We need a new summer model: an amphibious radio-controlled toy tank that drives over a patio or wet sand, carries on into the pool, and squirts water from its gun in both places. It's for children from eight up, who will race and soak each other with it. At the press of a button it should change between land and water within 5 seconds, with its running gear clear of the water while it swims. On land I want at least 0.5 m/s and a turn on the spot. The jet should reach 2 m, and on land it should last 5 seconds from the water on board.

It has to work with what we already sell: the 49 MHz handset (left stick, right stick, change button, squirt button) at 20 m, and our 7.2 V, 700 mAh nickel-cadmium pack, 87 x 51 x 15 mm, which must run it for 20 minutes. Only an adult with a tool should get at the pack. For the shelf box, keep it inside 300 x 250 x 210 mm, aerial aside, and under 1.2 kg. Children will grab it by the gun, so the barrel must take 50 N. A caught finger must come to no harm, and it has to pass ASTM F963.

We plan 50,000 a year, built under contract, at a factory price of about 20 dollars without pack, handset and charger. The contractor is an ordinary toy factory: die casting, presses, plastics moulding, pad printing, spraying, sewing, circuit assembly and hand assembly lines, with local suppliers for rubber, springs, turned parts, extrusions, motors and packaging. Tell me early if any of this can't be met.

## Design

## What the brief comes down to

A 1 kg toy must float, drive, and lift itself as it changes over. Four cases set the sizes:

- **Turning on the spot.** With a grip of 0.8, 10 N of weight and wheels 72 mm fore and aft of the middle, scrubbing takes 0.8 x 10 x 0.072 = 0.58 N·m. Over a 188 mm track and a 28.5 mm wheel radius, that is 0.09 N·m a side.
- **Changing on land.** Each side lifts 5 N at about 45 mm from the hinge, while the arm rubs on the ground 50 mm below it: 5 x 0.045 + 0.8 x 5 x 0.05 = 0.43 N·m. I take 0.5 N·m.
- **The jet.** 6.5 ml/s through a 1 mm hole leaves at 8.3 m/s. At 10° upward that carries 2.9 m without air drag.
- **A hand on the barrel.** 50 N, 110 mm ahead of the gun's centre.

## Getting the wheels out of the water

| Choice | Taken | Rejected | Why it loses |
|---|---|---|---|
| Stowing | Arms swing 258° over the side, onto the deck | Arms stop level beside the hull | 182 mm between hinges + 2 x (45.5 + 28.5) = 330 mm wide; the limit is 250 |
| Moving the arms | One motor, cross shaft, a worm per arm | Crank and links; a motor per arm | A rocker can't swing past 180°; a second motor and gear train cost money and let the arms drift apart |
| Driving the wheels | Motor in each arm | Motor in the hull | A fast shaft and its seal would have to pass the hinge; now two wires do |
| Swimming | Two propellers | One, with a rudder | A rudder needs its own actuator; the sticks already command two sides |
| Squirting | Gear pump | Centrifugal; piston | A dry centrifugal pump can't draw from a tank below it; a piston pulses |

The deck slopes 12° outward at the arms, so the wheels lie in sloping wells. On land the axles are level and the keel stands 24 mm up.

The price settles the arms. Left and right are the same pieces turned end for end, so one set of tools serves both. One pinion and one output gear, five of each, serve several drives.

## Four drives

| Drive | Needs | Has |
|---|---|---|
| Wheels, a side | 0.09 N·m | 3.6 mN·m stall x 59.6 x 0.75 = 0.16 N·m |
| Both arms | 1.0 N·m | 7 mN·m at the current limit x 1192 x 0.26 = 2.2 N·m |
| Propeller | 1.6 mN·m | 0.7 mN·m rated x 2.4 x 0.95 = 1.6 mN·m |
| Pump | 1.3 mN·m | 0.7 rated, 3.6 at stall: bursts only |

Five motors are of size 130. The fold motor is a longer 180.

**Wheels.** Spur gears of module 0.6 run along the arm to both axles. They run wet and drain, while the motor sits dry under a cemented cap with a lip seal. Each axle turns in a sintered bush behind an O-ring that keeps sand out.

**Fold.** The worms' lead angle is 4.8°. Greased steel on nylon at a friction of 0.1 doesn't run back, so the arms hold without power; at 0.05 only the motor's drag would hold them, which has to be tested. A right-hand and a left-hand worm swing the arms in opposite senses, and their thrusts largely cancel in the shaft. A sprung dog clutch on each hinge slips at an estimated 0.83 N·m: above the 0.5 for lifting, and about 18 N at the axle if a finger is caught. Each arm's cam closes a limit switch 9° before either stop. The motor then creeps the last few degrees. Since the worms would go on holding a caught finger, the decoder runs both arms back to where they started when one switch hasn't closed 0.3 s after the other, when 6 s have passed, or when the change button is pressed again. A clutch slips by whole dogs, 60° or 0.9 s apart, so the delay doesn't hide a slip. In the last 9° and on the way back only the button frees a finger. When the signal is lost, the fold motor still ends its run, forward or back.

**Propellers.** They are opposite-handed, sit behind ramps in the float, and turn inside ring guards.

**Pump.** Two ten-tooth gears of module 0.8, 2 mm wide, move 0.08 ml a turn. At 10,000 rpm that is 13 ml/s, of which I expect half to slip back.

## Water where it belongs

The pedestal under the gun is the tank. Afloat, it refills through a strainer in the keel and a riser; on land the riser vents it. The filler plug seals, so the pump can draw.

A silicone ring in the hull's rim is squeezed by a quarter under nine deck screws. The float displaces about 0.86 l up to its chines, and the sponsons carry the rest, for a draught near 40 mm. The joint lies at 50 mm, but has to dip to 41 mm under the legs.

## Pieces at 50,000 a year

| Pieces | Material | Process and what it asks |
|---|---|---|
| Hull, deck, arms, door, pedestal, gun | ABS | Injection moulding: walls mostly of 1.6 to 1.7 mm, draft; cements well |
| Clusters, output gears, pump | Acetal | Injection moulding; the pump gears are gated in a dimple, clear of their running faces |
| Pinions, idlers | PA6 | Injection moulding; unlike plastics mesh with less wear. Soaked PA6 swells by some 2%, or 0.2 mm on an idler's radius, where the backlash allows 0.16: the idlers need more play or another plastic |
| Hinge shafts, worm wheels | PA6-GF30 | Injection moulding; straight teeth eject without unscrewing |
| Worms | Free-cutting steel | Turned in one chucking, then broached |
| Axles, pins, shafts | Stainless 304 | Cropped; axles and shafts also stepped down and knurled |
| Propellers | PP | Injection moulding, parted along the blades |
| Tyres; seals | EPDM; silicone | Pressed |
| Aerial mast | HDPE | Cut from extruded tube, springy when knocked |

Bought in: motors, bushes, lip seals, O-rings, switches, lamps, connectors, tube, screws.

## Wires, assembly and service

One board on bosses above the bilge carries the receiver, decoder and motor bridges. The arm leads pass through the hollow rear hinges, where they only twist. Silicone grommets close the ways through the hinges, the motor caps and the deck. The leads to the deck, arms and gun have 80 mm of slack.

Stern drives, fold drive and board go into the hull. Tank, lamps, switch and finished arms go onto the deck. The deck then closes the hull and traps the hinges. The gun then plugs in and is held by two screws, so it comes off alone. Two captive screws open the battery door. The wheel motors lie under cemented caps, so a failed one means a new arm case.

## Check against the brief

| Target | Verdict |
|---|---|
| 300 x 250 x 210 mm | Met: about 255 x 226 x 184 on land, without mast |
| 1.2 kg | To be tested: this tank is listed at 1.02 kg, but has yet to be weighed |
| Running gear clear of the water | To be tested: the folded legs reach down to 42 mm above the keel and the tyres to 43, and with a full tank calm water stands at about 41; the trim has to be worked out, and the hinges raised if it wets them. Water left in the wheel wells still wets the tyres until the scuppers' sills come lower |
| Change in 5 s | Missed on a low pack: about 4.3 s afloat at 7.2 V, but 4.3 x 7.2 / 6 = 5.2 s on a pack run down to 6 V, and slower when lifting on land; the fold must be geared faster |
| 0.5 m/s, turn on the spot | Met on a patio: 214 rpm gives 0.64 m/s; the turn takes over half the stall torque, so only for seconds. Wet sand is to be tested |
| 2 m jet | To be tested |
| 5 s of water on land | To be tested: about 50 ml gives 8 s |
| 20 minutes | To be tested: swimming and squirting all the time draws 2 x 0.35 + 0.55 + 0.1 = 1.35 A, or 31 minutes; turning on the spot while squirting draws more |
| 20 m radio | To be tested: the 180 mm mast is short for 49 MHz and may need a loading coil |
| Your pack and handset | The bay takes 87.6 x 51.6 x 15.0 mm, with no play in height, so I need the pack's tolerance and plug from you; the handset's signals to be tested with the receiver. Racing toys need a channel each: which do you sell? Cadmium bars the pack from the EU |
| Tool for the pack | Met: two screws |
| 50 N on the barrel | To be tested: about 4 MPa in the barrel and 6 MPa in the rear lug, but the cemented tank floor is in the path. A sideways pull puts 50 x 107 / 22 = 243 N across the front lug, which must be worked out and probably thickened |
| Fingers, ASTM F963 | To be tested; near the hinge the clutch allows a harder pinch, and the worms then hold it until the arms back off. Before release the pinch until then must be measured at the hinge. The propeller guards are open astern, and need bars unless the blades prove harmless |
| 20 dollars | Not costed, which must be done before tooling; shared arms, shared gears and a single fold motor serve it |

Weak spots that stay open:

- With a full tank the joint under the legs lies at the waterline and depends on its seal, which needs a leak test.
- Pump end play is 0.06 mm, while gear and floor each vary by 0.05. Paired at random, the worst pair would bind by 0.04 mm and a loose pair would lose reach. Gears and pump bodies are therefore gauged and paired in four classes, thick with deep, which keeps the play between 0.035 and 0.085 mm for a little more labour; with floors 0.02 mm lower it would reach 0.105. The reach at the loose end has to be tested.
- The worm wheels' straight teeth touch the worms on a small patch, so their wear needs a life test.
- At the fold motor's current limit, the last ten-tooth acetal gear before the cross shaft sees 7 x 12.96 x 0.95² / 3 = 27 N, or 27 / (3.6 x 0.6 x 0.2) = 63 MPa at its root, about what acetal bears: the limit must come down.
- The arm beams clear the ground by only 10 mm, and as the toy rises on land they touch it before the tyres do, so they will scuff.
- Some water stays in the wheel wells and in the pockets for the motor housings. The scuppers' sills lie about 46.5 mm up, so the tyres stand nearly 4 mm deep in it; the sills must come lower.

design.py (build123d, millimetres) builds the pieces and their assembly, and ends with product, the parts list, where each made piece names the folder of its shop programs. Its other words: bodies: what moves as one, the first standing still; joins: how the copies of a body hold; joints: a tree, each at 0 in the pose drawn; stops: copies that meet at the end of a range; couples: gears, screws, belts and cables; followers: pushed along until they touch; springs: their two ends; cables: drawn only; order: each copy with the way it comes from, and how far; show: about six seconds of the product at work; yearly: how many are made in a year; spec: the ratings, loads, sizes and flows of such a product; drives: what moves each axis; tools: tool points with their payload; balances: it walks, flies, swims or balances; tolerances: datums, sizes and fits that matter, by piece. Part 1 of 3:

FILE: design.py
import functools
import math

from build123d import *


# ---- Mouldings in general
WALL = 1.7
DRAFT = math.tan(math.radians(1.2))
CORE_DRAFT = math.tan(math.radians(0.6))  # ribs, bosses and bores
SMALL_SCREW = dict(d=2.2, head=4.2, high=1.8, pilot=1.75, clear=2.4, boss=4.4)
HULL_SCREW = dict(d=2.9, head=5.5, high=2.4, pilot=2.3, clear=3.2, boss=6.2)

# ---- Hull and deck. X forward, Y to port, keel on z = 0
SEAM, BOW_SEAM, NOTCH_SEAM = 50, 55, 41  # the joint of hull and deck rises at the bow and dips under the legs
RIM = 2.5  # wall at the joint
CHINE = 34.5  # underside of the sponsons
NOTCH_X, NOTCH_Y = 30.6, 76
# Starboard half of the plan: x, y, corner radius, and how far the corner tucks in along x and y at the chine
PLAN = [(-125, -45, 25, 5, 1), (-112, -81, 30, 7, 5), (-84, -99.5, 35, 3, 9), (-NOTCH_X, -101.2, 2, 0, 9.2), (-NOTCH_X, -NOTCH_Y, 1, 0, 0),
        (NOTCH_X, -NOTCH_Y, 1, 0, 0), (NOTCH_X, -107, 5, 0, 6), (62, -104, 70, -2, 7), (112, -79, 45, -5, 6), (126, -48.5, 2.5, -3, 0), (110, -26, 3, -3, 0)]
TUB = [(-108, -66, 14), (105, -66, 30)]  # the float under the sponsons
BILGE_R = 6
# The hull seal lies in a groove of the hull, and a tongue on the deck squeezes it by a quarter
SEAL_AT, SEAL_GROOVE, SEAL_DEEP, SEAL_RIM = 1.85, 1.6, 2.3, 3.6  # from the edge to its middle; the groove; from the edge to the back of the inner lip
SEAL_W, SEAL_SQUEEZE, TONGUE_W, TONGUE_H = 1.2, 0.5, 0.9, 0.8
DECK_TOP = 71
WELL_Y, WELL_R, WELL_FLOOR, WELL_LIP = 47, 33, -13.2, 1.3
SCUPPER = (60, 65)  # under each beam, a channel between these y drains both wells through the leg's bed
RECESS_Y, RECESS_FLOOR = 29.2, -8.8  # bed of the leg
POCKET = (13, 51, 24.4, -22.8)  # bed of the wheel motor: half length, outer y, inner y, floor
BOSS_TOP = 45
DECK_SCREWS = [(94, 0, 12)] + [(x, side * y, BOSS_TOP) for x, y in ((112, 57), (38.5, 78), (-66, 87.5), (-112, 20)) for side in (-1, 1)]
PLUG_D, PLUG_H = 7.5, 4
MAST_AT, MAST_D, MAST_BORE, MAST_FOOT, MAST_L = (-104, -75), 3.5, 2, 48, 180
SWITCH_AT, SWITCH_PAD, BOOT_D = (-114, -46), 58, 10
TAIL_LAMP = (-84, 87.5, 55.3)  # x, y, height of its seat
HOOPS_X, HOOP_PITCH, HOOP_HALF = -75, 9.5, 11
DOME_X, DOME_S, DOME_YAW, DOME_R, DOME_BACK, DOME_FRONT, DOME_WALL, DOME_SUNK = 52, 1, 8, 11.5, 15, 26, 1.3, 0.4
DOME_LOW = 1.5  # the dome's axis lies this far under its foot, so that the front tyre swings over it
HEAD_LAMP = (67, 88.5, 55.5)

# ---- Battery bay, for a flat pack of six AA cells (IEC R6, 14.5 x 50.5)
BAY_X, BAY_L, BAY_W, BAY_ROOF = -8, 60, 89, 20
DOOR_L, DOOR_W, DOOR_Z, DOOR_T = 70, 111, 2.2, 2
DOOR_TOP = DOOR_Z + DOOR_T
SKIRT_T, SKIRT_H, GASKET_T, GASKET_H, GASKET_GAP, GASKET_STRETCH = 1.5, 4, 2, 3, 1.55, 0.15  # the gasket is squeezed 22% sideways, so that it doesn't bend the door
DOOR_SCREWS = [(BAY_X, y) for y in (-51.5, 51.5)]  # M2.5, held in the door by clips, which also draw the door out
DOOR_SCREW = dict(d=2.5, head=5, high=2.1, groove=1.9, clear=2.7, boss=7.4)
INSERT_D, INSERT_L, CLIP_D, CLIP_T, CLIP_ROOM = 3.5, 4, 4.5, 0.5, 2
PACK_X, PACK_L, PACK_W, PACK_T, PACK_PLAY = -10.5, 51, 87, 15, 0.3
SOCKET_AT, SOCKET_SIZE = (19.2, 32), (5, 8)

# ---- Board
BOARD_X, BOARD_Z, BOARD_L, BOARD_W, BOARD_T, BOARD_R = -16, 28, 84, 44, 1.6, 2
BOARD_HOLES = [(x, y) for x in (-38, 35) for y in (-18, 18)]
# Keyed two-way sockets along its edges, from aft to fore: JST XH for the supply, JST PH for the rest
SOCKET_ROWS = {-18.5: ("right propeller", "power switch", "right tail lamp", "right limit", "right wheels", "aerial", "fold", "right head lamp"),
               18.5: ("left propeller", "pump", "left tail lamp", "left limit", "left wheels", None, "battery", "left head lamp")}
SOCKETS = {name: (-29.5 + 8 * k, y) for y, row in SOCKET_ROWS.items() for k, name in enumerate(row) if name}
RUNNING_AMPS = dict(propeller=0.35, wheels=0.55, fold=0.55, pump=0.55)  # at full ahead, in a turn on the spot, folding, and squirting
SOCKET_PITCH = {name: 2.5 if name in ("battery", "power switch") else 2 for name in SOCKETS}

# ---- Five motors of size 130, and one of size 180 for the fold
CAN_D, CAN_FLATS, CAN_L, CAN_CAP, CAN_TABS, TAB_X = 20.1, 15.1, 25, 5, 3, 6.6
CAN_BOSS, CAN_BOSS_H, SHAFT_D, SHAFT_L = 6.1, 1.6, 2, 9
FOLD_CAN_L, FOLD_CAN_GROW = 32.1, 0.15  # 20.4 x 15.4 x 32.1

# ---- Grommet for two leads, in both motor caps, in both rear hinges and under the pedestal
GROMMET_D, GROMMET_SEAT, GROMMET_L, GROMMET_LEADS, WIRE_D = 5.3, 5, 4.5, 1.1, 1.1

# ---- Spur gears, shared by the arms and the fold drive
MODULE, BACKLASH = 0.6, 0.12
PINION_Z, CLUSTER_BIG, CLUSTER_SMALL, IDLER_Z, OUTPUT_Z = 10, 36, 10, 36, 46
FACE, CLUSTER_H, PINION_H, OUTPUT_FACE, OUTPUT_H = 3.2, 7.6, 4, 3.6, 6.2
PIN_D, PIN_L, PLAY, GRIP = 2, 10.8, 0.2, 0.05  # PLAY on running fits, GRIP on pressed ones
AXLE_D, AXLE_L, AXLE_NECK = 3, 28, 2.6  # the knurl on its neck passes through bush and O-ring without touching
GLAND = 0.72  # depth of the seat of an O-ring of 1 mm cord, at rest or round a slow shaft
LIP_SEAL_D, LIP_SEAL_H, LIP_SEAT = 4, 1.5, 1.6  # every fast shaft runs in a greased lip seal, which drags 0.1 mN m
GLUE = 0.1  # play in a glued seat
RATIO = CLUSTER_BIG / PINION_Z * CLUSTER_BIG / CLUSTER_SMALL * OUTPUT_Z / CLUSTER_SMALL  # 59.6: a side stalls at 0.16 N m, and a turn on the spot takes 0.07 to 0.09

# ---- Arm. Its own axes: x along the hinge, s (y) from the hinge to the axles, h (z) along the axles
HINGE_Y, TILT = 91, 12
FOLD = 270 - TILT  # over the side and under the hull, until the axles lie level
LEG_HALF, LEG_R, LEG_END, APRON = 30, 8, 60, 25.3
BEAM_LOW, BEAM_SPLIT, BEAM_TOP, BEAM_EDGE, ARM_WALL = 8.7, 14.5, 22, 2.5, 1.6
BEAM = [(41, 23, 3), (47, 29.8, 3), (59, 29.8, 6), (65.5, 27.5, 12), (90, 27.5, 17), (90, 63.5, 17), (65.5, 63.5, 12), (59, 60.6, 6), (15.5, 60.6, 3), (12, 64, 3.5)]
AXLE_X, AXLE_S, AXLE_TOP = 72, 45.5, 20.6
TRAIN_S, LOW_GEARS, HIGH_GEARS, PIN_FOOT = 39, 11.8, 16, 10
CAN_TOP, BUMP_FLOOR = 7.8, -22
# The gears run wet and drain. The motor stands dry in a well of the case, under a cemented cap that centres its boss
DRY_HALF_X, DRY_HALF_S, DRY_WALL, CAP_LEDGE = 10.5, 8, 1.85, 0.6
LEAD_ROOM, CAP_GROMMET = (18.2, 4.4), (14.1, -1.8)  # from the motor's axis
DRAIN_D, ARM_DRAINS = 2.5, [(end * x, s) for x, s in ((12, 2), (24, 56.3), (AXLE_X, 58.5)) for end in (-1, 1)]
BEAM_SCREWS = [(end * x, s, 18.5) for x, s in ((55.5, 34.3), (36.5, 55)) for end in (-1, 1)]
LEG_SCREWS = [(end * 21.5, 7, 4.5) for end in (-1, 1)]  # longer: they hold the shells shut on the hinge's squares
ARM_SCREWS = BEAM_SCREWS + LEG_SCREWS
GROOVE_W, GROOVE_DEEP, GROOVE_PITCH = 0.7, 0.4, 4
BUSH_D, BUSH_L, BUSH_FOOT, AXLE_SEAL_H = 6, 4, 7.5, 1.4
TYRE_R, TYRE_BORE, TYRE_IN, TYRE_OUT, TYRE_WALL, LUG_H, LUGS = 28.5, 20.5, 6, -12, 1.7, 1.1, 18

# ---- Fold drive. Worms, wheels, dogs, stubs and bearings are packed with lithium grease (NLGI 2, friction 0.1)
SQUARE, SQUARE_FROM, JOURNAL_D, JOURNAL_FROM, JOURNAL_BORE, JOURNAL_PLAY = 5.6, 23.5, 8, 30.3, 3.4, 0.3
HINGE_SEAL_X, HINGE_SEAL_R = NOTCH_X + SEAL_AT, JOURNAL_D / 2 + GLAND
WORM_MODULE, WHEEL_Z, WHEEL_FACE, WORM_PD, WORM_L = 0.9, 20, 6, 10.8, 12
LEAD = math.pi * WORM_MODULE  # lead angle 4.8 degrees: the worm holds the arm without power
CROSS_X, CROSS_L = 46, 199
CROSS_FLAT, CROSS_TIP_D, CROSS_TIP_L = 1.25, 2, 2.7  # each worm is pressed onto a flat, up to its shoulder: this times the arms to each other
THRUST_D, THRUST_T = 7, 0.5  # a PTFE washer inboard of each worm
CROSS_Z = SEAM - (WORM_MODULE * WHEEL_Z + WORM_PD) / 2
TROUGH_R = 6.9
# Overload clutch: a spring holds the worm wheel on six dogs of the hinge shaft. With the wheel's sliding on worm and stub it lets go
# at 0.83 N m (0.65 to 1 at a friction of 0.05 to 0.15); lifting the hull takes 0.5 an arm, and the drive can slip both clutches at once
WHEEL_FOOT, STUB_D, WHEEL_HUB = CROSS_X - WHEEL_FACE / 2, 6, 4
SHOULDER_FROM, SHOULDER_R, FLANGE_FROM, FLANGE_R = 39.9, 5.7, 41.2, 7
DOGS, DOG_FROM, DOG_TOP, DOG_H, DOG_FLANK = 6, 5, 1.2, 0.8, 30
SPRING = dict(wire=1.6, outer=10.2, active_coils=3, free_length=14.9, fitted_length=10.9)  # 140 N as fitted
STUB_END, WASHER_D, WASHER_BORE, WASHER_T = WHEEL_FOOT + WHEEL_HUB + SPRING["fitted_length"], 11, 3.7, 0.8
STOP_X, FOLDED_STOP_S, DOWN_STOP_Z = 21, 45, 24  # pads in the leg's bed, and ribs on the float that the beam meets
CAM_FROM, CAM_TO, CAM_R, CAM_AT = 38, 43, 5.8, 40.5
CAM_HALF, CAM_RAMP = 180 - FOLD / 2, 48  # degrees. One wide lobe: each of its ramps closes the arm's switch 9 degrees before one of the stops, where the plunger stands on its top
LIMIT_FREE, LIMIT_REACH, LIMIT_OFF, LIMIT_PITCH, LIMIT_T = 4.5, 7.3, 1.5, 6.5, 5.8  # subminiature microswitch 12.8 x 6.5 x 5.8
LIMIT_Z, LIMIT_STROKE, LIMIT_PRESSED = SEAM + 0.6, 2, 1.27  # it trips at 0.7
CASE = [(36, 5.5, 4), (88, 5.5, 4), (88, 40, 10), (66, 53.6, 10), (29.2, 53.6, 15), (29.2, 22, 10)]
CASE_Y, CASE_DEEP, FOOT_Z, FOOT_Y = 6.5, 13.2, 11, 14.5
CASE_SCREWS = [(40.5, 13), (66, 47), (58.5, 9)]
CASE_FEET = (56, 80)

# ---- Propeller drives. Geared 10 to 24, each turns at 5000 rpm and gives 0.46 N, with its motor at the rated 0.7 mN m
PROP_Y, PROP_Z, PROP_D, PROP_X, PROP_HUB, PROP_PITCH, BLADES = 40, 18, 26, -113, 8, 10, 3
PROP_GEAR_Z, PROP_GEAR_H = 24, 6.2
PROP_CAN_X, PROP_CAN_Z = -65.5, PROP_Z + MODULE * (PINION_Z + PROP_GEAR_Z) / 2
PROP_SHAFT_X, PROP_SHAFT_L, PROP_NECK = -69.5, 49.5, 1.6  # the knurl on its neck passes through tube and seal without touching
TUNNEL_FOOT, TUNNEL_TOP, TUNNEL_W = -67, -99, 32  # a ramp in the float leads the water up to each propeller
STERN_FACE_X, STERN_BOSS_X, STERN_BOSS_D, STERN_TUBE_X, STERN_TUBE_D, STERN_TUBE_L = -76, -90, 7.4, -78.7, 4.6, 34
GUARD_X, GUARD_L = STERN_TUBE_X - STERN_TUBE_L + 3.1, 13
STRAP_X, STRAP_SPAN, STRAP_FOOT = -55, 15.5, PROP_CAN_Z - 6

# ---- Pedestal, which is the water tank
TOWER = [(-40, -25, 4), (49, -25, 24)]
FENDER, FENDER_EDGE = [(-42, -29, 5), (38, -29, 16)], 2.2
LEDGE_Z, CRADLE_Z, FLOOR_T = 91, 104, 1.8
TANK_SCREWS = [(x, y) for x in (-30, 24) for y in (-14, 14)]
CHIMNEY_X, CHIMNEY_BORE = -5.5, 4
PUMP_SOCKET_Z, PUMP_SOCKET_D, PUMP_SOCKET_L = 83.8, 6.4, 7  # the cannon is plugged in here, after the deck is shut
# Afloat, the pump draws from the pool through a strainer in the keel and a riser in the tank, which stays full to prime it. On land the riser vents the tank
INTAKE_AT, RISER_AT, RISER_TOP, STRAINER_D, STRAINER_T = (85, 45), (34, 12), 93.5, 10, 0.3
INTAKE_D, INTAKE_BORE, INTAKE_BEND, INTAKE_BARB, INTAKE_WAY, INTAKE_FOOT = 6, 4, 12, 4.6, 2.6, 4
FILLER_AT, FILLER_TILT, FILLER_BORE = (-19.3, -28.5, 91.5), 20, 7

# ---- Cannon. Its own axes: u (x) along the barrel, w (z) up
CANNON_Z, ELEVATION, GUN_WALL = 118, 10, 1.6
BOX_BACK, BOX_FRONT, BOX_LOW, BOX_TOP, BOX_HALF = -18, 38, -25, 12.5, 25
BOX_GATE_U = 15
DRUM_R, DRUM_BACK, DRUM_FRONT = 24.5, -19, 33
BARREL_R, RING_FROM, RING_TO, RING_SEAT, MUZZLE = 14.7, 120, 125, 6, 130
# u, radius, corner radius
BARREL = [(DRUM_FRONT, DRUM_R, 0), (40, 22.6, 7), (44, BARREL_R, 0), (79, BARREL_R, 8), (85, 11, 1.5), (94, 12.4, 14), (102, 9.6, 0), (102.4, 9, 0),
          (RING_FROM, 7.6, 0), (RING_FROM, RING_SEAT, 0), (128, RING_SEAT, 2), (MUZZLE, 4.7, 0)]
MUZZLE_RECESS = (7.2, 1.2)  # diameter, depth
BARREL_ROOM = [(DRUM_FRONT - 3, 22.9), (35, 22.2), (39, 19.4), (42.6, 13.1), (77, 13.1), (84, 9.5), (94, 10.3), (101, 7.6), (118.4, 6), (118.4, 4.4), (124, 4.4)]
# u, w, thickness of the pedestal's lug between the bosses, side of the head
LUG_SCREWS = [(3, -16, 3, -1), (25, -20, 3, 1)]
BARREL_SCREWS = [(61, 7, 0, -1), (74, -9.5, 0, -1)]
GUN_SCREWS, LUG_HALF = LUG_SCREWS + BARREL_SCREWS, 4
BOLTS = [(u, w) for u in (-13, 32.5) for w in (-16.5, 7.8)]
LOUVRE_U, LOUVRE_PITCH, LOUVRE_LEAN = -7, 12, 17
RIDGE_U, RIDGE_PITCH, RIDGE_HALF = -36, 4.15, 6.5
RIDGE_TOPS = (27, 31, 33.5, 35, 35.8, 36, 36, 35.8, 35.5, 35, 34.5, 34)
HOSE_R, HOSE_CENTRE, HOSE_BEND, SIDE_HOSE_U = 5.5, (27, 11.5), 20, 20
COLLAR_U, COLLAR_PITCH, COLLAR_RIBS, COLLAR_HALF, COLLAR_DEEP, COLLAR_TOP, UNDER_W, UNDER_R = 44.4, 2.2, 7, 17.5, 23.5, -1, -19, 3
BEAD_FROM, BEAD_PITCH, BEADS = 9.7, 4.4, 3  # rings on the under barrel

# ---- Gear pump: 0.08 ml a turn at 10000 rpm and 1.3 mN m, half of it slip, gives 6.5 ml/s at 0.6 bar and a jet of 8.5 m/s
PUMP_U, PUMP_W, PUMP_MODULE, PUMP_Z, PUMP_FACE = 10.2, -4, 0.8, 10, 2
PUMP_GAP = PUMP_MODULE * PUMP_Z / 2  # from the mesh to each gear, and to each port
PUMP_TOP, PUMP_COVER, PUMP_HALF, PUMP_BOLT, PUMP_PORT = 6.94, 3, 13, 10, 1.6
PUMP_END_PLAY, PUMP_HELD = 0.06, 0.05  # the gears' play between floor and cover; plus or minus, to which their faces and the floor are moulded. They are gauged and paired in four classes, thick with deep
PUMP_FLOOR = PUMP_TOP - PUMP_FACE - PUMP_END_PLAY
PUMP_GATE_AT, PUMP_GATE_D, PUMP_GATE_DEEP = 2.15, 1.2, 0.5  # a dimple in each gear keeps the gate's scar under its running face
BARB_D, BARB_L, TUBE_D, TUBE_BORE, TUBE_BEND, DIP_W, JET_D = 3.6, 6, 5, 3, 7, -49, 1
DIP_U = PUMP_U + PUMP_TOP + PUMP_COVER + BARB_L + TUBE_BEND

SIDES = (-1, 1)  # right, left
HEADING = Rot(0, 0, -90)  # the pieces are drawn with the bow toward +X; the product stands with it toward -Y
ALONG_X, ALONG_Y, ASTERN = Rot(0, 90, 0), Rot(-90, 0, 0), Rot(0, -90, 0)
CANNON = Pos(0, 0, CANNON_Z) * Rot(0, -ELEVATION, 0)
PUMP = CANNON * Pos(PUMP_U, 0, PUMP_W) * Plane.YZ.location
FILLER, FILLER_MOUTH = Pos(*FILLER_AT) * Rot(90, 0, 0), Rot(-FILLER_TILT, 0, 0)  # a level neck with a slanted mouth
FOLD_CASE = Pos(0, CASE_Y, 0) * Plane.XZ.location
ARM = {-1: Pos(0, -HINGE_Y, SEAM) * Rot(TILT, 0, 0)}
ARM[1] = Rot(0, 0, 180) * ARM[-1]  # both arms are the same pieces


# ======== Shapes that the pieces are built from

def mirrored(half):
    """A closed outline from its half at negative y."""
    return half + [(p[0], -p[1], *p[2:]) for p in half[::-1]]


def oblong(x0, x1, y0, y1, r=0):
    return [(x0, y0, r), (x1, y0, r), (x1, y1, r), (x0, y1, r)]


def outline(corners, inset=0, z=0):
    """A wire through corners (x, y, radius), anticlockwise, moved in by inset."""
    spots, runs = [Vector(c[0], c[1], z) for c in corners], []
    for k, here in enumerate(spots):
        come, go = (here - spots[k - 1]).normalized(), (spots[(k + 1) % len(spots)] - here).normalized()
        turn = math.atan2(come.cross(go).Z, come.dot(go))
        inward = Vector(0, 0, 1).cross(come + go).normalized()
        here = here + inward * (inset / math.cos(turn / 2))
        if r := corners[k][2]:
            r = max(r - math.copysign(1, turn) * inset, 0.3)
            reach, bulge = r * abs(math.tan(turn / 2)), math.copysign(r / math.cos(turn / 2) - r, turn)
            runs.append((here - come * reach, here + inward * bulge, here + go * reach))
        else:
            runs.append((here,))
    edges = []
    for run, after in zip(runs, runs[1:] + runs[:1]):
        edges += [Edge.make_three_point_arc(*run)] if len(run) == 3 else []
        edges.append(Edge.make_line(run[-1], after[0]))
    return Wire(edges)


def stack(corners, *levels):
    """A drafted prism: the outline lofted through levels (z, inset)."""
    return Solid.make_loft([outline(corners, inset, z) for z, inset in levels], ruled=True)


def prism(corners, z0, z1, inset=0):
    return Solid.extrude(Face(outline(corners, inset, z0)), (0, 0, z1 - z0))


def along_y(corners, half, inset=0):
    """An outline in x and z, drawn out to both sides."""
    return Plane.XZ.location * prism(corners, -half, half, inset)


def along_x(corners, x0, x1, inset=0):
    """An outline in y and z."""
    return Plane.YZ.location * prism(corners, x0, x1, inset)


def brick(x0, x1, y0, y1, z0, z1):
    return Pos(min(x0, x1), min(y0, y1), min(z0, z1)) * Solid.make_box(abs(x1 - x0), abs(y1 - y0), abs(z1 - z0))


def rod(d, z0, z1, x=0, y=0, d1=None):
    """A cylinder, or a cone from d at z0 to d1 at z1."""
    foot = Plane((x, y, z0), x_dir=(1, 0, 0), z_dir=(0, 0, z1 - z0))
    return Solid.make_cone(d / 2, d1 / 2, abs(z1 - z0), foot) if d1 else Solid.make_cylinder(d / 2, abs(z1 - z0), foot)


def post(d, tip, root, x=0, y=0):
    """A boss, or a cored hole, of d at its tip, which widens to its root."""
    return rod(d, tip, root, x, y, d + 2 * CORE_DRAFT * abs(root - tip))


def rib(x0, x1, y0, y1, tip, root, r=0):
    return stack(oblong(min(x0, x1), max(x0, x1), min(y0, y1), max(y0, y1), r), (tip, 0), (root, -CORE_DRAFT * abs(root - tip)))


def turned(*profile, arc=360):
    """A body of revolution about Z through (r, z) or (r, z, corner radius)."""
    return Solid.revolve(Plane.XZ.location * Face(outline([(*p, 0)[:3] for p in profile])), arc, Axis.Z)


def bore(d, mouth, end, x=0, y=0, lead=0.3, draft=0):
    """A hole with a lead-in at its mouth; a drafted one has d in its middle."""
    way, flare = math.copysign(lead, end - mouth), draft * abs(end - mouth) / 2
    return Pos(x, y) * turned((0, mouth), (d / 2 + flare + lead, mouth), (d / 2 + flare, mouth + way), (d / 2 - flare, end), (0, end))


def pilot(screw, mouth, end, x=0, y=0):
    """The cored hole that a tapping screw forms its thread in."""
    return bore(screw["pilot"], mouth, end, x, y, draft=CORE_DRAFT)


def barb(d, root, tip, x=0, y=0):
    """A spigot for a silicone tube, with a lead-in."""
    return Pos(x, y) * turned((0, root), (d / 2 + 0.08, root), (d / 2, tip - math.copysign(1, tip - root)), (d / 2 - 0.25, tip), (0, tip))


def stroke(a, b, width, z0, z1):
    """A straight groove or bead from a to b."""
    run = Vector(*b) - Vector(*a)
    return Pos(*a) * Rot(0, 0, math.degrees(math.atan2(run.Y, run.X))) * brick(-width / 3, run.length + width / 3, -width / 2, width / 2, z0, z1)


def cut(*tools):
    add(list(tools), mode=Mode.SUBTRACT)


def toward(start, far, angle):
    return start[0] + far * math.cos(math.radians(angle)), start[1] + far * math.sin(math.radians(angle))


def bearing(a, b):
    return math.degrees(math.atan2(b[1] - a[1], b[0] - a[0]))


def centres(teeth, other):
    return MODULE * (teeth + other) / 2


def meshed(at, teeth, clock, other_at, other_teeth):
    """The angle at which a gear's teeth fall between those of the gear that drives it."""
    line = bearing(at, other_at)
    return line + 180 + 180 / other_teeth - (clock - line) * teeth / other_teeth


def teeth_face(teeth, module=MODULE, backlash=BACKLASH):
    """Involute teeth of 20 degrees, the first on +X."""
    pitch = module * teeth / 2
    base, tip, root = pitch * math.cos(math.radians(20)), pitch + module, pitch - 1.25 * module
    involute = lambda r: math.tan(a := math.acos(min(base / r, 1))) - a
    half = lambda r: (math.pi * module - backlash) / (4 * pitch) + involute(pitch) - involute(r)
    foot, edges = base if base > root + 0.2 else root, []
    for k in range(teeth):
        spot = lambda r, hand, step=0: Vector(r, 0).rotate(Axis.Z, math.degrees(hand * half(r)) + (k + step) * 360 / teeth)
        for hand in (-1, 1):
            edges.append(Edge.make_three_point_arc(spot(foot, hand), spot(pitch, hand), spot(tip, hand)))
            edges += [Edge.make_line(spot(root, hand), spot(foot, hand))] if foot > root else []
        edges += [Edge.make_line(spot(tip, -1), spot(tip, 1)), Edge.make_line(spot(root, 1), spot(root, -1, 1))]
    face = Face(Wire.combine(edges)[0])
    return face if face.normal_at().Z > 0 else -face


def can(grow, z0, z1, flare=0):
    """The outline of a motor's can, flats toward Y."""
    round_part = rod(CAN_D + 2 * grow, z0, z1, d1=flare and CAN_D + 2 * (grow + flare))
    return round_part & stack(oblong(-CAN_D, CAN_D, -CAN_FLATS / 2, CAN_FLATS / 2), (z0, -grow), (z1, -grow - flare))


# Gear centres in the arm (x, s) and in the fold case (x, z)
ARM_MOTOR = (0, TRAIN_S + centres(PINION_Z, CLUSTER_BIG))
INNER_IDLER = (centres(CLUSTER_SMALL, IDLER_Z), TRAIN_S)
SIDE_CLUSTER = (INNER_IDLER[0] + centres(IDLER_Z, CLUSTER_BIG), TRAIN_S)
_near, _far, _span = centres(CLUSTER_SMALL, IDLER_Z), centres(IDLER_Z, OUTPUT_Z), math.dist(SIDE_CLUSTER, (AXLE_X, AXLE_S))
OUTER_IDLER = toward(SIDE_CLUSTER, _near, bearing(SIDE_CLUSTER, (AXLE_X, AXLE_S)) + math.degrees(math.acos((_near**2 + _span**2 - _far**2) / (2 * _near * _span))))
# x, s, and the heights between which its gear runs
ARM_PINS = [(0, TRAIN_S, LOW_GEARS, LOW_GEARS + CLUSTER_H)] + [(end * x, s, low, low + high) for (x, s), low, high in (
    (INNER_IDLER, HIGH_GEARS, FACE), (SIDE_CLUSTER, LOW_GEARS, CLUSTER_H), (OUTER_IDLER, LOW_GEARS, FACE)) for end in (-1, 1)]
FOLD_OUTPUT = (CROSS_X, CROSS_Z)
FOLD_SECOND = toward(FOLD_OUTPUT, centres(OUTPUT_Z, CLUSTER_SMALL), -45)
FOLD_FIRST = toward(FOLD_SECOND, centres(CLUSTER_BIG, CLUSTER_SMALL), 25)
FOLD_MOTOR = toward(FOLD_FIRST, centres(CLUSTER_BIG, PINION_Z), -70)
FOLD_PINS = [(*FOLD_FIRST, 4.9, 3.2), (*FOLD_SECOND, 0.9, -0.8)]  # x, z, foot of the gear, foot of the pin
END_PLAY = 0.3


# ======== Hull and deck

def plan(tuck=0):
    return mirrored([(x + dx * tuck, y + dy * tuck, r) for x, y, r, dx, dy in PLAN])


def under_seam(drop=0):
    """All that lies below the joint of hull and deck, lowered by drop."""
    side = [(-200, -60, 0), (200, -60, 0), (200, BOW_SEAM, 0), (104, BOW_SEAM, 0), (94, SEAM, 0), (-200, SEAM, 0)]
    dip = [(-NOTCH_Y - 1.5, NOTCH_SEAM, 0), (NOTCH_Y + 1.5, NOTCH_SEAM, 0), (NOTCH_Y + 9.5, SEAM + 2, 0), (-NOTCH_Y - 9.5, SEAM + 2, 0)]
    return along_y(side, 200, drop) - along_x(dip, -NOTCH_X - 5, NOTCH_X + 5, -drop)


def seal_band(width):
    """A ring in plan along the hull seal."""
    return prism(plan(), 30, 60, SEAL_AT - width / 2) - prism(plan(), 29, 61, SEAL_AT + width / 2)


def under_groove(drop=SEAL_DEEP):
    """All that lies below the floor of the seal's groove, which dips under the hinges."""
    return under_seam(drop) - hinge_rods(HINGE_SEAL_R + drop - TONGUE_H)


def hinge_rods(r, reach=NOTCH_X + 12):
    return [Pos(0, side * HINGE_Y, SEAM) * ALONG_X * rod(2 * r, -reach, reach) for side in SIDES]


def bay_outline(x=BAY_X):
    return oblong(x - BAY_L / 2, x + BAY_L / 2, -BAY_W / 2, BAY_W / 2, 2)


def battery_bay(wall=0):
    """The door's recess with a notch for a nail, the gasket's seat, and the pack's room."""
    aft, seat = BAY_X - DOOR_L / 2, SKIRT_T + GASKET_GAP + wall
    door = stack(oblong(aft, aft + DOOR_L, -DOOR_W / 2, DOOR_W / 2, 4), (-1, -0.5 - wall), (DOOR_TOP + wall, -0.3 - wall))
    return door + [stack(oblong(aft - 5, aft + 0.4, -8, 8, 1.5), (-1, -0.2 - wall), (DOOR_TOP + 1.2 + wall, -wall)),
                   stack(bay_outline(), (1, -seat - 0.05), (DOOR_TOP + SKIRT_H + 0.3 + wall, 0.04 - seat)), stack(bay_outline(), (1, -0.4 - wall), (BAY_ROOF + wall, -wall))]


def tunnel(side, wall=0):
    run = (TUNNEL_TOP - TUNNEL_FOOT) / CHINE
    ramp = [(-140, -6, 0), (TUNNEL_FOOT - 6 * run, -6, 0), (TUNNEL_FOOT + 44 * run, 44, 0), (-140, 44, 0)]
    walls = oblong(-150, 0, side * PROP_Y - TUNNEL_W / 2, side * PROP_Y + TUNNEL_W / 2)
    return along_y(ramp, 80, -wall) & stack(walls, *[(z, DRAFT * (z - PROP_Z) - wall) for z in (-3, 42)])


@functools.cache
def hull_body(wall=0):
    """The hull as a solid; with a wall, the room inside it."""
    rim, top = wall * RIM / WALL, BOW_SEAM + 2 + wall
    rows = [CHINE + wall + (top - CHINE - wall) * k / 5 for k in range(6)]
    tuck = lambda z: (max(SEAM - 1 - z, 0) / (SEAM - 1 - CHINE)) ** 1.9
    with BuildPart() as body:
        add(Solid.make_loft([outline(plan(tuck(z)), rim + 1.5 * DRAFT * (SEAM - z), z) for z in rows]))
        tub = stack(mirrored(TUB), (wall, 3 + wall), (CHINE + 3, wall))
        add(tub.fillet(BILGE_R - wall, tub.edges().group_by(Axis.Z)[0]) - [tunnel(side, wall) for side in SIDES])
        reach = CROSS_L / 2 + 0.5 + WALL - wall  # a trough for the cross shaft and its worms
        add(Pos(CROSS_X, 0, CROSS_Z) * ALONG_Y * turned((0, -reach), (TROUGH_R + WALL - wall, -reach, 2.5 - wall), (TROUGH_R + WALL - wall, reach, 2.5 - wall), (0, reach)))
        cut(battery_bay(wall))
    return body.part


def limit_pins(side):
    y = side * (HINGE_Y - LIMIT_FREE - LIMIT_REACH)
    return [(-CAM_AT - LIMIT_OFF + k * LIMIT_PITCH / 2, y) for k in (-1, 1)]


def strap_screws(side):
    return [(STRAP_X, side * PROP_Y + k * STRAP_SPAN) for k in (-1, 1)]


def stern_line(side):
    return Pos(0, side * PROP_Y, PROP_Z) * ALONG_X


def stern_bore(side):
    """Seat of the stern tube, of its seal, and the shaft's way in."""
    seat, gland = (STERN_TUBE_D + GLUE) / 2, LIP_SEAL_D / 2
    return stern_line(side) * turned((0, STERN_BOSS_X), (seat + 0.35, STERN_BOSS_X), (seat + 0.05, STERN_BOSS_X + 0.4), (seat, STERN_TUBE_X),
                                     (gland, STERN_TUBE_X), (gland, STERN_TUBE_X + LIP_SEAT), (1.25, STERN_TUBE_X + LIP_SEAT), (1.25, STERN_FACE_X), (0, STERN_FACE_X))


def bearing_ribs(tip, root):
    """Half bearings of the hinges: one on each wall of the notch, one more beside the worm wheel."""
    return [rib(x0, x1, side * (HINGE_Y - 6.5), side * (HINGE_Y + 12), tip, root) for side in SIDES
            for x0, x1 in ((NOTCH_X + 1.8, NOTCH_X + 4), (-NOTCH_X - 1.8, -NOTCH_X - 4), (37.8, 39.2))]


def make_hull():
    motor_x, motor_z = FOLD_MOTOR
    can_end = CASE_Y - CASE_DEEP - ARM_WALL - FOLD_CAN_L
    insert_z, skirt_top = DOOR_TOP + CLIP_ROOM, DOOR_TOP + SKIRT_H + 0.4
    with BuildPart() as fittings:
        add(bearing_ribs(SEAM, CHINE))
        add([post(HULL_SCREW["boss"], top, 0, x, y) if top < CHINE else post(HULL_SCREW["boss"], top, CHINE - 6, x, y) for x, y, top in DECK_SCREWS])
        add([post(DOOR_SCREW["boss"], insert_z + INSERT_L + 3, 1, x, y) for x, y in DOOR_SCREWS])
        add([post(STRAINER_D + 3.2, INTAKE_FOOT - 1.4, 0, *INTAKE_AT), post(INTAKE_D + 1.4, INTAKE_FOOT, 0, *INTAKE_AT), barb(INTAKE_BARB, INTAKE_FOOT, INTAKE_FOOT + BARB_L, *INTAKE_AT)])
        add([post(SMALL_SCREW["boss"], BOARD_Z, 0, BOARD_X + x, y) for x, y in BOARD_HOLES])
        add([post(SMALL_SCREW["boss"], FOOT_Z, 0, x, FOOT_Y) for x in CASE_FEET])
        add(rib(motor_x - 6, motor_x + 6, can_end + 7, can_end + 8.5, motor_z - CAN_FLATS / 2 - FOLD_CAN_GROW, 0))  # saddle and end stop of the fold motor
        add(rib(motor_x - 4, motor_x + 4, can_end - 1.7, can_end - 0.2, motor_z - 4, 0))
        for side in SIDES:
            y = side * PROP_Y
            for way, gap in ((-side, THRUST_T + 0.2), (side, 0.45)):  # bearings of the cross shaft; the inner one takes what is left of the worms' thrust
                near = side * HINGE_Y + way * (WORM_L / 2 + gap)
                add(rib(CROSS_X - 7.5, CROSS_X + 7.5, near, near + way * 2.7, CROSS_Z + 2.5, CROSS_Z - 9))
            screw_head = STUB_END + WASHER_T + HULL_SCREW["high"]  # these two ribs keep the hinge's shaft and sleeve in the arm
            add(rib(screw_head + 0.5, screw_head + 1.9, side * (HINGE_Y - 3), side * (HINGE_Y + 12), SEAM + 1, CHINE))
            add(rib(-CAM_TO - 1.9, -CAM_TO - 0.5, side * (HINGE_Y - 3), side * (HINGE_Y + 12), SEAM - 2.8, CHINE))
            for x, pin_y in limit_pins(side):
                add([post(3.8, LIMIT_Z - LIMIT_T / 2, CHINE, x, pin_y), rod(1.85, LIMIT_Z - LIMIT_T / 2, LIMIT_Z + 1.5, x, pin_y, 1.75)])
            add([post(SMALL_SCREW["boss"], STRAP_FOOT, 0, *at) for at in strap_screws(side)])
            for x in (PROP_CAN_X + 3, PROP_CAN_X + 17):  # cradle of the propeller motor, and its end stops
                add(rib(x, x + 1.4, y - 12, y + 12, PROP_CAN_Z - 1, 0) - Pos(PROP_CAN_X, y, PROP_CAN_Z) * Plane.YZ.location * can(0, 0, CAN_L))
            add(rib(PROP_CAN_X + CAN_L + 0.2, PROP_CAN_X + CAN_L + 1.6, y - 4.5, y + 4.5, PROP_CAN_Z - 4, 0))
            for way in (-1, 1):
                add([rib(PROP_CAN_X - 1.6, PROP_CAN_X - 0.2, y + way * 8.2, y + way * 11.6, PROP_CAN_Z - 1, 0), rib(PROP_CAN_X - 1, PROP_CAN_X + 3.5, y + way * 10.4, y + way * 11.5, PROP_CAN_Z - 2, 0)])
            r = STERN_BOSS_D / 2
            add(along_x([(y - r, 8, 0), (y + r, 8, 0), (y + r - 0.2, PROP_Z + r, r - 0.4), (y - r + 0.2, PROP_Z + r, r - 0.4)], STERN_BOSS_X, STERN_FACE_X))
        add(hull_body(WALL / 2), mode=Mode.INTERSECT)
    with BuildPart() as hull:
        add(hull_body() & under_seam())
        add([stern_line(side) * rod(STERN_BOSS_D, STERN_BOSS_X, STERN_TUBE_X, d1=STERN_BOSS_D + 0.25) for side in SIDES])
        add([rib(x - 0.9, x + 0.9, side * 60, side * (HINGE_Y - BEAM_TOP - CORE_DRAFT * 6), DOWN_STOP_Z - 6, CHINE + 0.5) for x in (-STOP_X, STOP_X) for side in SIDES])
        cut(hull_body(WALL) & stack(plan(), *[(z, SEAL_RIM + CORE_DRAFT * (SEAM - z)) for z in (0, 62)]))
        add(fittings.part)
        cut(seal_band(SEAL_GROOVE) - under_groove())
        cut(*hinge_rods((JOURNAL_D + JOURNAL_PLAY) / 2))
        for d, half in ((AXLE_D, HINGE_Y), (CROSS_TIP_D, CROSS_L / 2 + 0.45)):
            r = (d + PLAY) / 2
            cut(along_y([(CROSS_X - r, CROSS_Z - r, r - 0.1), (CROSS_X + r, CROSS_Z - r, r - 0.1), (CROSS_X + r, CROSS_Z + 3, 0), (CROSS_X - r, CROSS_Z + 3, 0)], half))
        r, way = (STRAINER_D + GLUE) / 2, INTAKE_WAY / 2
        cut(Pos(*INTAKE_AT) * turned((0, 0), (r + 0.1, 0), (r, 0.8), (r - 1, 0.8), (way + 0.1, 2), (way, INTAKE_FOOT + BARB_L), (0, INTAKE_FOOT + BARB_L)))
        cut(*[stern_bore(side) for side in SIDES])
        cut(*[pilot(HULL_SCREW, top, top - 8.5, x, y) for x, y, top in DECK_SCREWS])
        cut(stack(bay_outline(), (DOOR_TOP - 0.1, -SKIRT_T - GASKET_GAP - 0.6), (DOOR_TOP + 0.9, 0.1 - SKIRT_T - GASKET_GAP)))  # lead-in for the gasket
        for at in DOOR_SCREWS:
            cut(rod(CLIP_D + 0.6, DOOR_TOP, insert_z, *at), bore(INSERT_D, insert_z, insert_z + INSERT_L, *at, draft=CORE_DRAFT), rod(DOOR_SCREW["clear"], insert_z, insert_z + INSERT_L + 1.5, *at))
        cut(*[pilot(SMALL_SCREW, BOARD_Z, BOARD_Z - (6.2 if x > 0 else 9), BOARD_X + x, y) for x, y in BOARD_HOLES])
        cut(*[pilot(SMALL_SCREW, FOOT_Z, 2, x, FOOT_Y) for x in CASE_FEET])
        cut(*[pilot(SMALL_SCREW, STRAP_FOOT, STRAP_FOOT - 10, *at) for side in SIDES for at in strap_screws(side)])
        for x in (PACK_X - 15, PACK_X + 15):  # these ribs hold the pack down, and in the middle
            add(rib(x - 0.6, x + 0.6, -BAY_W / 2 + 4, BAY_W / 2 - 4, DOOR_TOP + PACK_T, BAY_ROOF + 0.1))
            add([rib(x - 0.6, x + 0.6, side * (PACK_W / 2 + PACK_PLAY), side * (BAY_W / 2 + 0.6), skirt_top, BAY_ROOF + 0.1) for side in SIDES])
        guide = [(0.1, skirt_top + 3, 0), (2, skirt_top, 0), (2.6, skirt_top, 0), (2.75, BAY_ROOF + 0.1, 0), (0, BAY_ROOF + 0.1, 0)]
        for end in (-1, 1):  # and these lead it to its place, fore and aft, before the door comes
            add([Pos(PACK_X + end * (PACK_L / 2 + PACK_PLAY), side * 20) * Rot(0, 0, 90 - 90 * end) * (along_y(guide, 1) & rib(-1, 4, -0.6, 0.6, skirt_top, BAY_ROOF + 0.1)) for side in SIDES])
        with Locations((*SOCKET_AT, BAY_ROOF + 1)):
            Box(*SOCKET_SIZE, 3, mode=Mode.SUBTRACT)
    return hull.part


def make_hull_seal():
    with BuildPart() as seal:
        add(under_seam(TONGUE_H - SEAL_SQUEEZE) - under_groove())
        cut(*hinge_rods(HINGE_SEAL_R))  # it passes under the O-rings of the hinges
        add(seal_band(SEAL_W), mode=Mode.INTERSECT)
    return seal.part


SLOPE = math.tan(math.radians(TILT))
EAVES = SEAM + LEG_R / math.cos(math.radians(TILT))  # the deck over the hinge: it lies flush with the legs
# Facets of the deck: height at x and at the hinge line, rise along x, rise toward the middle
FACETS = [(DECK_TOP, 0, 0, 0), (EAVES, 0, 0, SLOPE), (EAVES, 84, -0.07, SLOPE), (EAVES, -50, 0.09, SLOPE),
          (DECK_TOP, 66, -0.07, 0), (DECK_TOP, -88, 0.42, 0)]


def deck_z(x, y):
    return min(z + rise * (x - at) + crown * (HINGE_Y - abs(y)) for z, at, rise, crown in FACETS)


@functools.cache
def deck_body(wall=0):
    rim = wall * RIM / WALL
    with BuildPart() as body:
        add(stack(plan(), *[(z, rim + DRAFT * (z - SEAM)) for z in (NOTCH_SEAM - 3 - wall, DECK_TOP + 2)]))
        for z, at, rise, crown in FACETS:
            for side in SIDES if crown else (1,):
                up = Vector(-rise, side * crown, 1).normalized()
                split(bisect_by=Plane(Vector(at, side * HINGE_Y, z) - up * wall, z_dir=up), keep=Keep.BOTTOM)
        if not wall:
            tops = body.faces().filter_by(lambda f: f.normal_at().Z > 0.5)
            fillet([e for e in tops.edges() if sum(e in f.edges() for f in tops) == 1], 1.4)
        bevel = [(110 - 1.2 * wall, 61.5 - wall, 0), (118, 61.5 - wall, 0), (118, 76, 0), (93 - 1.2 * wall, 76 - wall, 0)]  # over the notch of the bow
        cut(along_x([(-26 - wall, 55, 0), (26 + wall, 55, 0), (36 + wall, 78, 0), (-36 - wall, 78, 0)], 90, 120) & along_y(bevel, 40))
    return body.part


def above(side, h):
    """All that lies above the height h of the folded arm."""
    return ARM[side] * brick(-130, 130, -30, 110, h, 70)


def deck_hollows(wall=0):
    """The four wells, their scuppers, and the beds of the legs and of their motors."""
    hollows = []
    for side in SIDES:
        flip = Rot(0, 0, 90 + 90 * side)
        for x in (-AXLE_X, AXLE_X):
            well = (rod(2 * (WELL_R + wall) - 1.4, 30, 76, x, side * WELL_Y, 2 * (WELL_R + wall) + 0.6) & above(side, WELL_FLOOR - wall)).solid()
            hollows.append(well.fillet(3 + wall, well.faces().sort_by(Axis.Z)[0].edges()))
        bed = stack(oblong(-NOTCH_X - 0.2, NOTCH_X + 0.2, -NOTCH_Y - 4 + 3 * wall, -RECESS_Y, 1), *[(z, -wall - DRAFT * (z - SEAM)) for z in (30, 76)])
        bed += stack(oblong(-AXLE_X + 20, AXLE_X - 20, -SCUPPER[1], -SCUPPER[0]), *[(z, -wall - DRAFT * (z - SEAM)) for z in (30, 76)])
        half, outer, inner, floor = POCKET
        pocket = stack(oblong(-half, half, -outer, -inner, 1), *[(z, -wall - DRAFT * (z - 36)) for z in (30, 76)])
        hollows.append(((flip * bed) & above(side, RECESS_FLOOR - wall)) + ((flip * pocket) & above(side, floor - wall)))
    return hollows


def dome_place(side):
    return ARM[side] * Pos(-side * DOME_X, DOME_S, LEG_R - DOME_SUNK) * Rot(0, 0, 90 + 90 * side - side * DOME_YAW)


def egg(inset=0):
    """Half of the plan of a front dome."""
    r = DOME_R - inset
    with BuildSketch() as half:
        with BuildLine():
            EllipticalCenterArc((0, 0), DOME_FRONT - 1.6 * inset, r, start_angle=0, arc_size=90)
            EllipticalCenterArc((0, 0), DOME_BACK - inset, r, start_angle=90, arc_size=90)
            Line((inset - DOME_BACK, 0), (DOME_FRONT - 1.6 * inset, 0))
        make_face()
    return half.face()


def plug_seat(x, y):
    return round(deck_z(x, y) - PLUG_H + 0.7, 1)


def screw_shaft(x, y, top):
    """The sunk hole of a deck screw, with the seat of its plug."""
    seat, floor = plug_seat(x, y), top + 2
    return Pos(x, y) * turned((0, floor), (2.9, floor), (2.9 + CORE_DRAFT * (seat - floor), seat), (PLUG_D / 2 - 0.18, seat), (PLUG_D / 2 - 0.11, seat + 7), (0, seat + 7))


def make_deck():
    x_lamp, y_lamp, z_lamp = TAIL_LAMP
    with BuildPart() as fittings:
        add(deck_hollows(WALL))
        add(bearing_ribs(SEAM, DECK_TOP))
        add([rod(8.8, top - 1, DECK_TOP, x, y, 8.8 + 2.4 * CORE_DRAFT * (DECK_TOP - top) + 0.6) for x, y, top in DECK_SCREWS])
        add(post(6.4, MAST_FOOT - 1.5, DECK_TOP, *MAST_AT))
        add(post(BOOT_D + 3.8, SWITCH_PAD - 2.5, DECK_TOP, *SWITCH_AT))
        for side in SIDES:
            add([post(2.4, LIMIT_Z + LIMIT_T / 2 + 0.05, DECK_TOP, *at) for at in limit_pins(side)])  # keep the limit switch on its pins
            add(post(7.6, HEAD_LAMP[2], DECK_TOP, HEAD_LAMP[0], side * HEAD_LAMP[1]))
            add(post(10.4, z_lamp - 2.5, DECK_TOP, x_lamp, side * y_lamp))
        add(deck_body(WALL / 2) + prism(plan(), 5, NOTCH_SEAM, 6), mode=Mode.INTERSECT)
    with BuildPart() as deck:
        add(deck_body() - under_seam())
        cut(deck_body(WALL))
        add(fittings.part)
        cut(*deck_hollows())
        add([ARM[side] * rod(6, RECESS_FLOOR - 0.5, -LEG_R, x, FOLDED_STOP_S, 5) for x in (-STOP_X, STOP_X) for side in SIDES])
        add(seal_band(TONGUE_W) & (under_seam() - under_seam(TONGUE_H)) - [brick(-40, 40, side * (HINGE_Y - HINGE_SEAL_R), side * (HINGE_Y + HINGE_SEAL_R), 45, 55) for side in SIDES])
        cut(*[seal_band(SEAL_GROOVE) & ring for ring in hinge_rods(HINGE_SEAL_R)])
        cut(*[rod(2 * (WELL_R + WELL_LIP), 55, 76, x, side * WELL_Y) - deck_body(GROOVE_DEEP) for x in (-AXLE_X, AXLE_X) for side in SIDES])  # a ledge round each well
        cut(*hinge_rods((JOURNAL_D + JOURNAL_PLAY) / 2))
        for x, y, top in DECK_SCREWS:
            cut(screw_shaft(x, y, top), rod(HULL_SCREW["clear"], top, top + 3, x, y), rod(HULL_SCREW["boss"] + PLAY, top - 2, top, x, y))
        for side in SIDES:
            cut(*[dome_place(side) * Solid.extrude(half, (0, 0, 2)) for half in (egg(-0.1), egg(-0.1).mirror(Plane.XZ))])
            cut(Pos(0, side * HINGE_Y, SEAM) * ALONG_X * rod(WORM_MODULE * (WHEEL_Z + 2) + 0.8, WHEEL_FOOT - 0.4, WHEEL_FOOT + WHEEL_FACE + DOG_H + 0.5) & above(side, 0))  # the worm wheel stands up into the dome, and slides there
            cut(brick(FLANGE_FROM - 0.4, WHEEL_FOOT, side * (HINGE_Y - 3), side * (HINGE_Y + 5.4), SEAM, DECK_TOP))  # and so does the clutch's flange
            cut(rod(5 + 2 * GLUE, 50, 63, HEAD_LAMP[0], side * HEAD_LAMP[1]))
            cut(rod(5.5, 50, z_lamp, x_lamp, side * y_lamp), rod(8.8, z_lamp, 62, x_lamp, side * y_lamp))
            cut(stroke((94, side * 70), (113, side * 75), GROOVE_W, 61, 70) - deck_body(GROOVE_DEEP))  # seam of the bow
        cut(rod(MAST_D - 0.09, MAST_FOOT, 65, *MAST_AT), rod(MAST_BORE, 44, 50, *MAST_AT))
        cut(rod(6.2, 50, 60, *SWITCH_AT), post(BOOT_D + 0.6, SWITCH_PAD, 68, *SWITCH_AT))  # the boot seals on this pad, which drains aft
        with Locations((0, 0, DECK_TOP)):
            with Locations(*TANK_SCREWS):
                Hole(SMALL_SCREW["clear"] / 2, 3)
            with Locations((CHIMNEY_X, 0)):
                Hole(GROMMET_SEAT / 2, 3)
            with Locations(RISER_AT):
                Hole(INTAKE_BARB / 2 + 0.3, 3)
            with Locations((HOOPS_X, -5), (HOOPS_X, 5)):
                Hole(1.55, 3)
    return deck.part


def make_screw_plug():
    with BuildPart() as plug:
        add(turned((2.3, 0), (PLUG_D / 2 - 0.4, 0), (PLUG_D / 2, 0.5), (PLUG_D / 2, PLUG_H - 0.5, 0.8), (0, PLUG_H), (0, PLUG_H - 1.6), (2.3, PLUG_H - 1.6)))
    return plug.part


def make_battery_door():
    with BuildPart() as door:
        with BuildSketch():
            RectangleRounded(DOOR_L, DOOR_W, 4)
            with Locations(*[(x - BAY_X, y) for x, y in DOOR_SCREWS]):
                Circle(DOOR_SCREW["clear"] / 2, mode=Mode.SUBTRACT)
        extrude(amount=DOOR_T)
        add(stack(bay_outline(0), (DOOR_T, -SKIRT_T - 0.02), (DOOR_T + SKIRT_H, 0.03 - SKIRT_T)))  # the skirt that carries the gasket
        cut(stack(bay_outline(0), (DOOR_T, 0), (DOOR_T + SKIRT_H, -0.1)))
    return door.part


def make_door_gasket():  # stretched onto the door's skirt and greased outside
    inner = SKIRT_T - GASKET_STRETCH
    with BuildPart() as gasket:
        add(stack(bay_outline(0), (0, -inner - GASKET_T), (GASKET_H - 1, -inner - GASKET_T), (GASKET_H, 0.8 - inner - GASKET_T)))
        cut(prism(bay_outline(0), 0, GASKET_H, -inner))
    return gasket.part


def make_dome():
    low, grow = Pos(0, 0, -DOME_LOW), math.hypot(DOME_R, DOME_LOW) / DOME_R  # its foot fills the seat in the deck
    with BuildPart() as dome:
        revolve(low * egg().scale(grow), Axis.X.located(low), 180)
        revolve(low * egg(DOME_WALL).scale(grow), Axis.X.located(low), 180, mode=Mode.SUBTRACT)
        split(bisect_by=Plane.XY)
    return dome.part


def make_tail_lens():
    with BuildPart() as lens:  # the bore takes a 3 mm lamp
        add(turned((1.6, -2.5), (2.7, -2.5), (2.7, 0), (4.3, 0), (4.2, 1), (2.5, 3.2), (2.4, 6, 2), (0, 6), (0, 4.4), (1.45, 4.4, 1), (1.56, 1)))
    return lens.part

def make_mast():
    with BuildPart() as mast:
        with BuildSketch():
            Circle(MAST_D / 2)
            Circle(MAST_BORE / 2, mode=Mode.SUBTRACT)
        extrude(amount=MAST_L)
    return mast.part


def make_mast_plug():
    with BuildPart() as plug:  # keeps water out of the mast, and blunts its tip
        add(turned((0, -3), (MAST_BORE / 2 - 0.1, -3), (MAST_BORE / 2 + 0.1, -2.4), (MAST_BORE / 2 + 0.12, 0), (MAST_D / 2, 0), (MAST_D / 2 - 0.05, 1.3, 1), (0, 1.3)))
    return plug.part


def make_grommet():  # its seat closes it on the leads
    with BuildPart() as grommet:
        add(turned((0, 0), (GROMMET_D / 2, 0), (GROMMET_D / 2 - 0.05, GROMMET_L - 0.4), (GROMMET_SEAT / 2 - 0.05, GROMMET_L), (0, GROMMET_L)))
        with Locations((-GROMMET_LEADS, 0, GROMMET_L), (GROMMET_LEADS, 0, GROMMET_L)):
            Hole(WIRE_D / 2 + 0.02)
    return grommet.part


def make_rear_hoops():
    with BuildPart() as hoops:
        add(stack(oblong(-HOOP_PITCH / 2, HOOP_PITCH / 2, -HOOP_HALF + 1.5, HOOP_HALF - 1.5), (0, 0), (2, 0.2)))
        for x in (-HOOP_PITCH / 2, HOOP_PITCH / 2):
            hoop = stack(oblong(x - 2.2, x + 2.2, -HOOP_HALF, HOOP_HALF, 1.8), (0, 0), (8, 0.2))
            add(hoop.fillet(1.5, hoop.edges().group_by(Axis.Z)[-1]))
            cut(rib(x - 0.8, x + 0.8, -HOOP_HALF + 1.6, HOOP_HALF - 1.6, 5.5, 0))
        add([rod(3, -2.5, 0, 0, y) for y in (-5, 5)])
    return hoops.part


def make_board():
    with BuildPart() as board:
        with BuildSketch():
            RectangleRounded(BOARD_L, BOARD_W, BOARD_R)
            with Locations(*BOARD_HOLES):
                Circle(SMALL_SCREW["clear"] / 2, mode=Mode.SUBTRACT)
        extrude(amount=BOARD_T)
    return board.part


# ======== Arms and wheels

def beam_outline():
    return BEAM + [(-x, s, r) for x, s, r in BEAM[::-1]]


@functools.cache
def arm_cover_body(wall=0):
    """The outer shell as a solid; with a wall, the room inside it, open below."""
    r, front = LEG_R - wall, BEAM[0][1] + wall
    with BuildPart() as body:
        with BuildSketch(Plane.YZ):
            with BuildLine():
                CenterArc((0, 0), r, 90, 90)
                Polyline((0, r), (front - 0.2, r), (front, BEAM_SPLIT), (front + 0.5, BEAM_SPLIT + 1), (APRON + 3 * wall, BEAM_SPLIT + 1), (APRON - 0.3 + 3 * wall, 0), (-r, 0))
            make_face()
        extrude(amount=LEG_HALF + 1, both=True)
        add(stack(oblong(-LEG_HALF, LEG_HALF, -20, 40), (0, wall), (BEAM_TOP, wall + CORE_DRAFT * BEAM_TOP)), mode=Mode.INTERSECT)
        beam = stack(beam_outline(), (BEAM_SPLIT, wall), (BEAM_TOP - wall, wall + 2 * DRAFT * (BEAM_TOP - BEAM_SPLIT)))
        add(beam.fillet(BEAM_EDGE - wall, beam.edges().group_by(Axis.Z)[-1]))
    return body.part


def motor_pocket(grow, low):
    half_x, half_s = CAN_D / 2 + 0.1, CAN_FLATS / 2 + 0.1
    return stack(oblong(-half_x, half_x, ARM_MOTOR[1] - half_s, ARM_MOTOR[1] + half_s, 0.6), (low, -grow), (BEAM_LOW + 3, -grow - CORE_DRAFT * (BEAM_LOW + 3 - low)))


def dry_well():
    """The plan of the motor's well, with the room for its leads."""
    (x, s), (far, back) = ARM_MOTOR, LEAD_ROOM
    return [(x + dx, s + ds, 0.8) for dx, ds in ((-DRY_HALF_X, -DRY_HALF_S), (far, -DRY_HALF_S), (far, back), (DRY_HALF_X, back), (DRY_HALF_X, DRY_HALF_S), (-DRY_HALF_X, DRY_HALF_S))]


@functools.cache
def arm_case_body(wall=0):
    """The inner shell as a solid, before the cover's apron is cut from it."""
    r, top = LEG_R - wall, BEAM_LOW + 2.5
    with BuildPart() as body:
        with BuildSketch(Plane.YZ):
            with BuildLine():
                CenterArc((0, 0), r, 180, 90)
                Polyline((0, -r), (LEG_END - 0.4 - wall, -r), (LEG_END - wall, top), (APRON - 1, top), (APRON - 1, 0), (-r, 0))
            make_face()
        extrude(amount=LEG_HALF + 1, both=True)
        add(stack(oblong(-LEG_HALF, LEG_HALF, -20, 70), *[(h, wall - DRAFT * h) for h in (-LEG_R - 1, BEAM_SPLIT)]), mode=Mode.INTERSECT)
        beam = stack(beam_outline(), (BEAM_LOW + wall, wall + 2 * DRAFT * (BEAM_SPLIT - BEAM_LOW)), (BEAM_SPLIT, wall))
        add(beam.fillet(2 - wall, beam.edges().group_by(Axis.Z)[0]) if wall < 1 else beam)
        add(motor_pocket(ARM_WALL - wall, BUMP_FLOOR + wall))
    return body.part


def apron_room():
    side = [(-20, 0, 0), (APRON - 0.3, 0, 0), (APRON, BEAM_SPLIT + 1, 0), (-20, BEAM_SPLIT + 1, 0)]
    return along_x(side, -LEG_HALF - 1, LEG_HALF + 1) - [brick(end * (LEG_HALF + 0.05), end * 40, -30, 40, BEAM_LOW - 0.01, 30) for end in (-1, 1)]


def hinge_sockets():
    return [brick(end * (SQUARE_FROM - 1), end * (LEG_HALF + 1), -SQUARE / 2, SQUARE / 2, -SQUARE / 2, SQUARE / 2) for end in (-1, 1)]


def socket_ribs(root, reach):
    return [rib(end * (SQUARE_FROM + 0.5), end * (SQUARE_FROM + 2.7), -LEG_R, reach, 0, root) for end in (-1, 1)]


def end_lugs(tip, root):
    return [stack(oblong(end * 89.4 - 1.6, end * 89.4 + 1.6, s - 1.3, s + 1.3, 0.6), (root, 0), (tip, 0.3)) for end in (-1, 1) for s in (AXLE_S - 3.5, AXLE_S + 3.5)]


def arm_counterbores():
    return [post(SMALL_SCREW["head"] + 0.4, seat, BEAM_TOP + 1 if seat > LEG_R else LEG_R + 1, x, s) for x, s, seat in ARM_SCREWS]
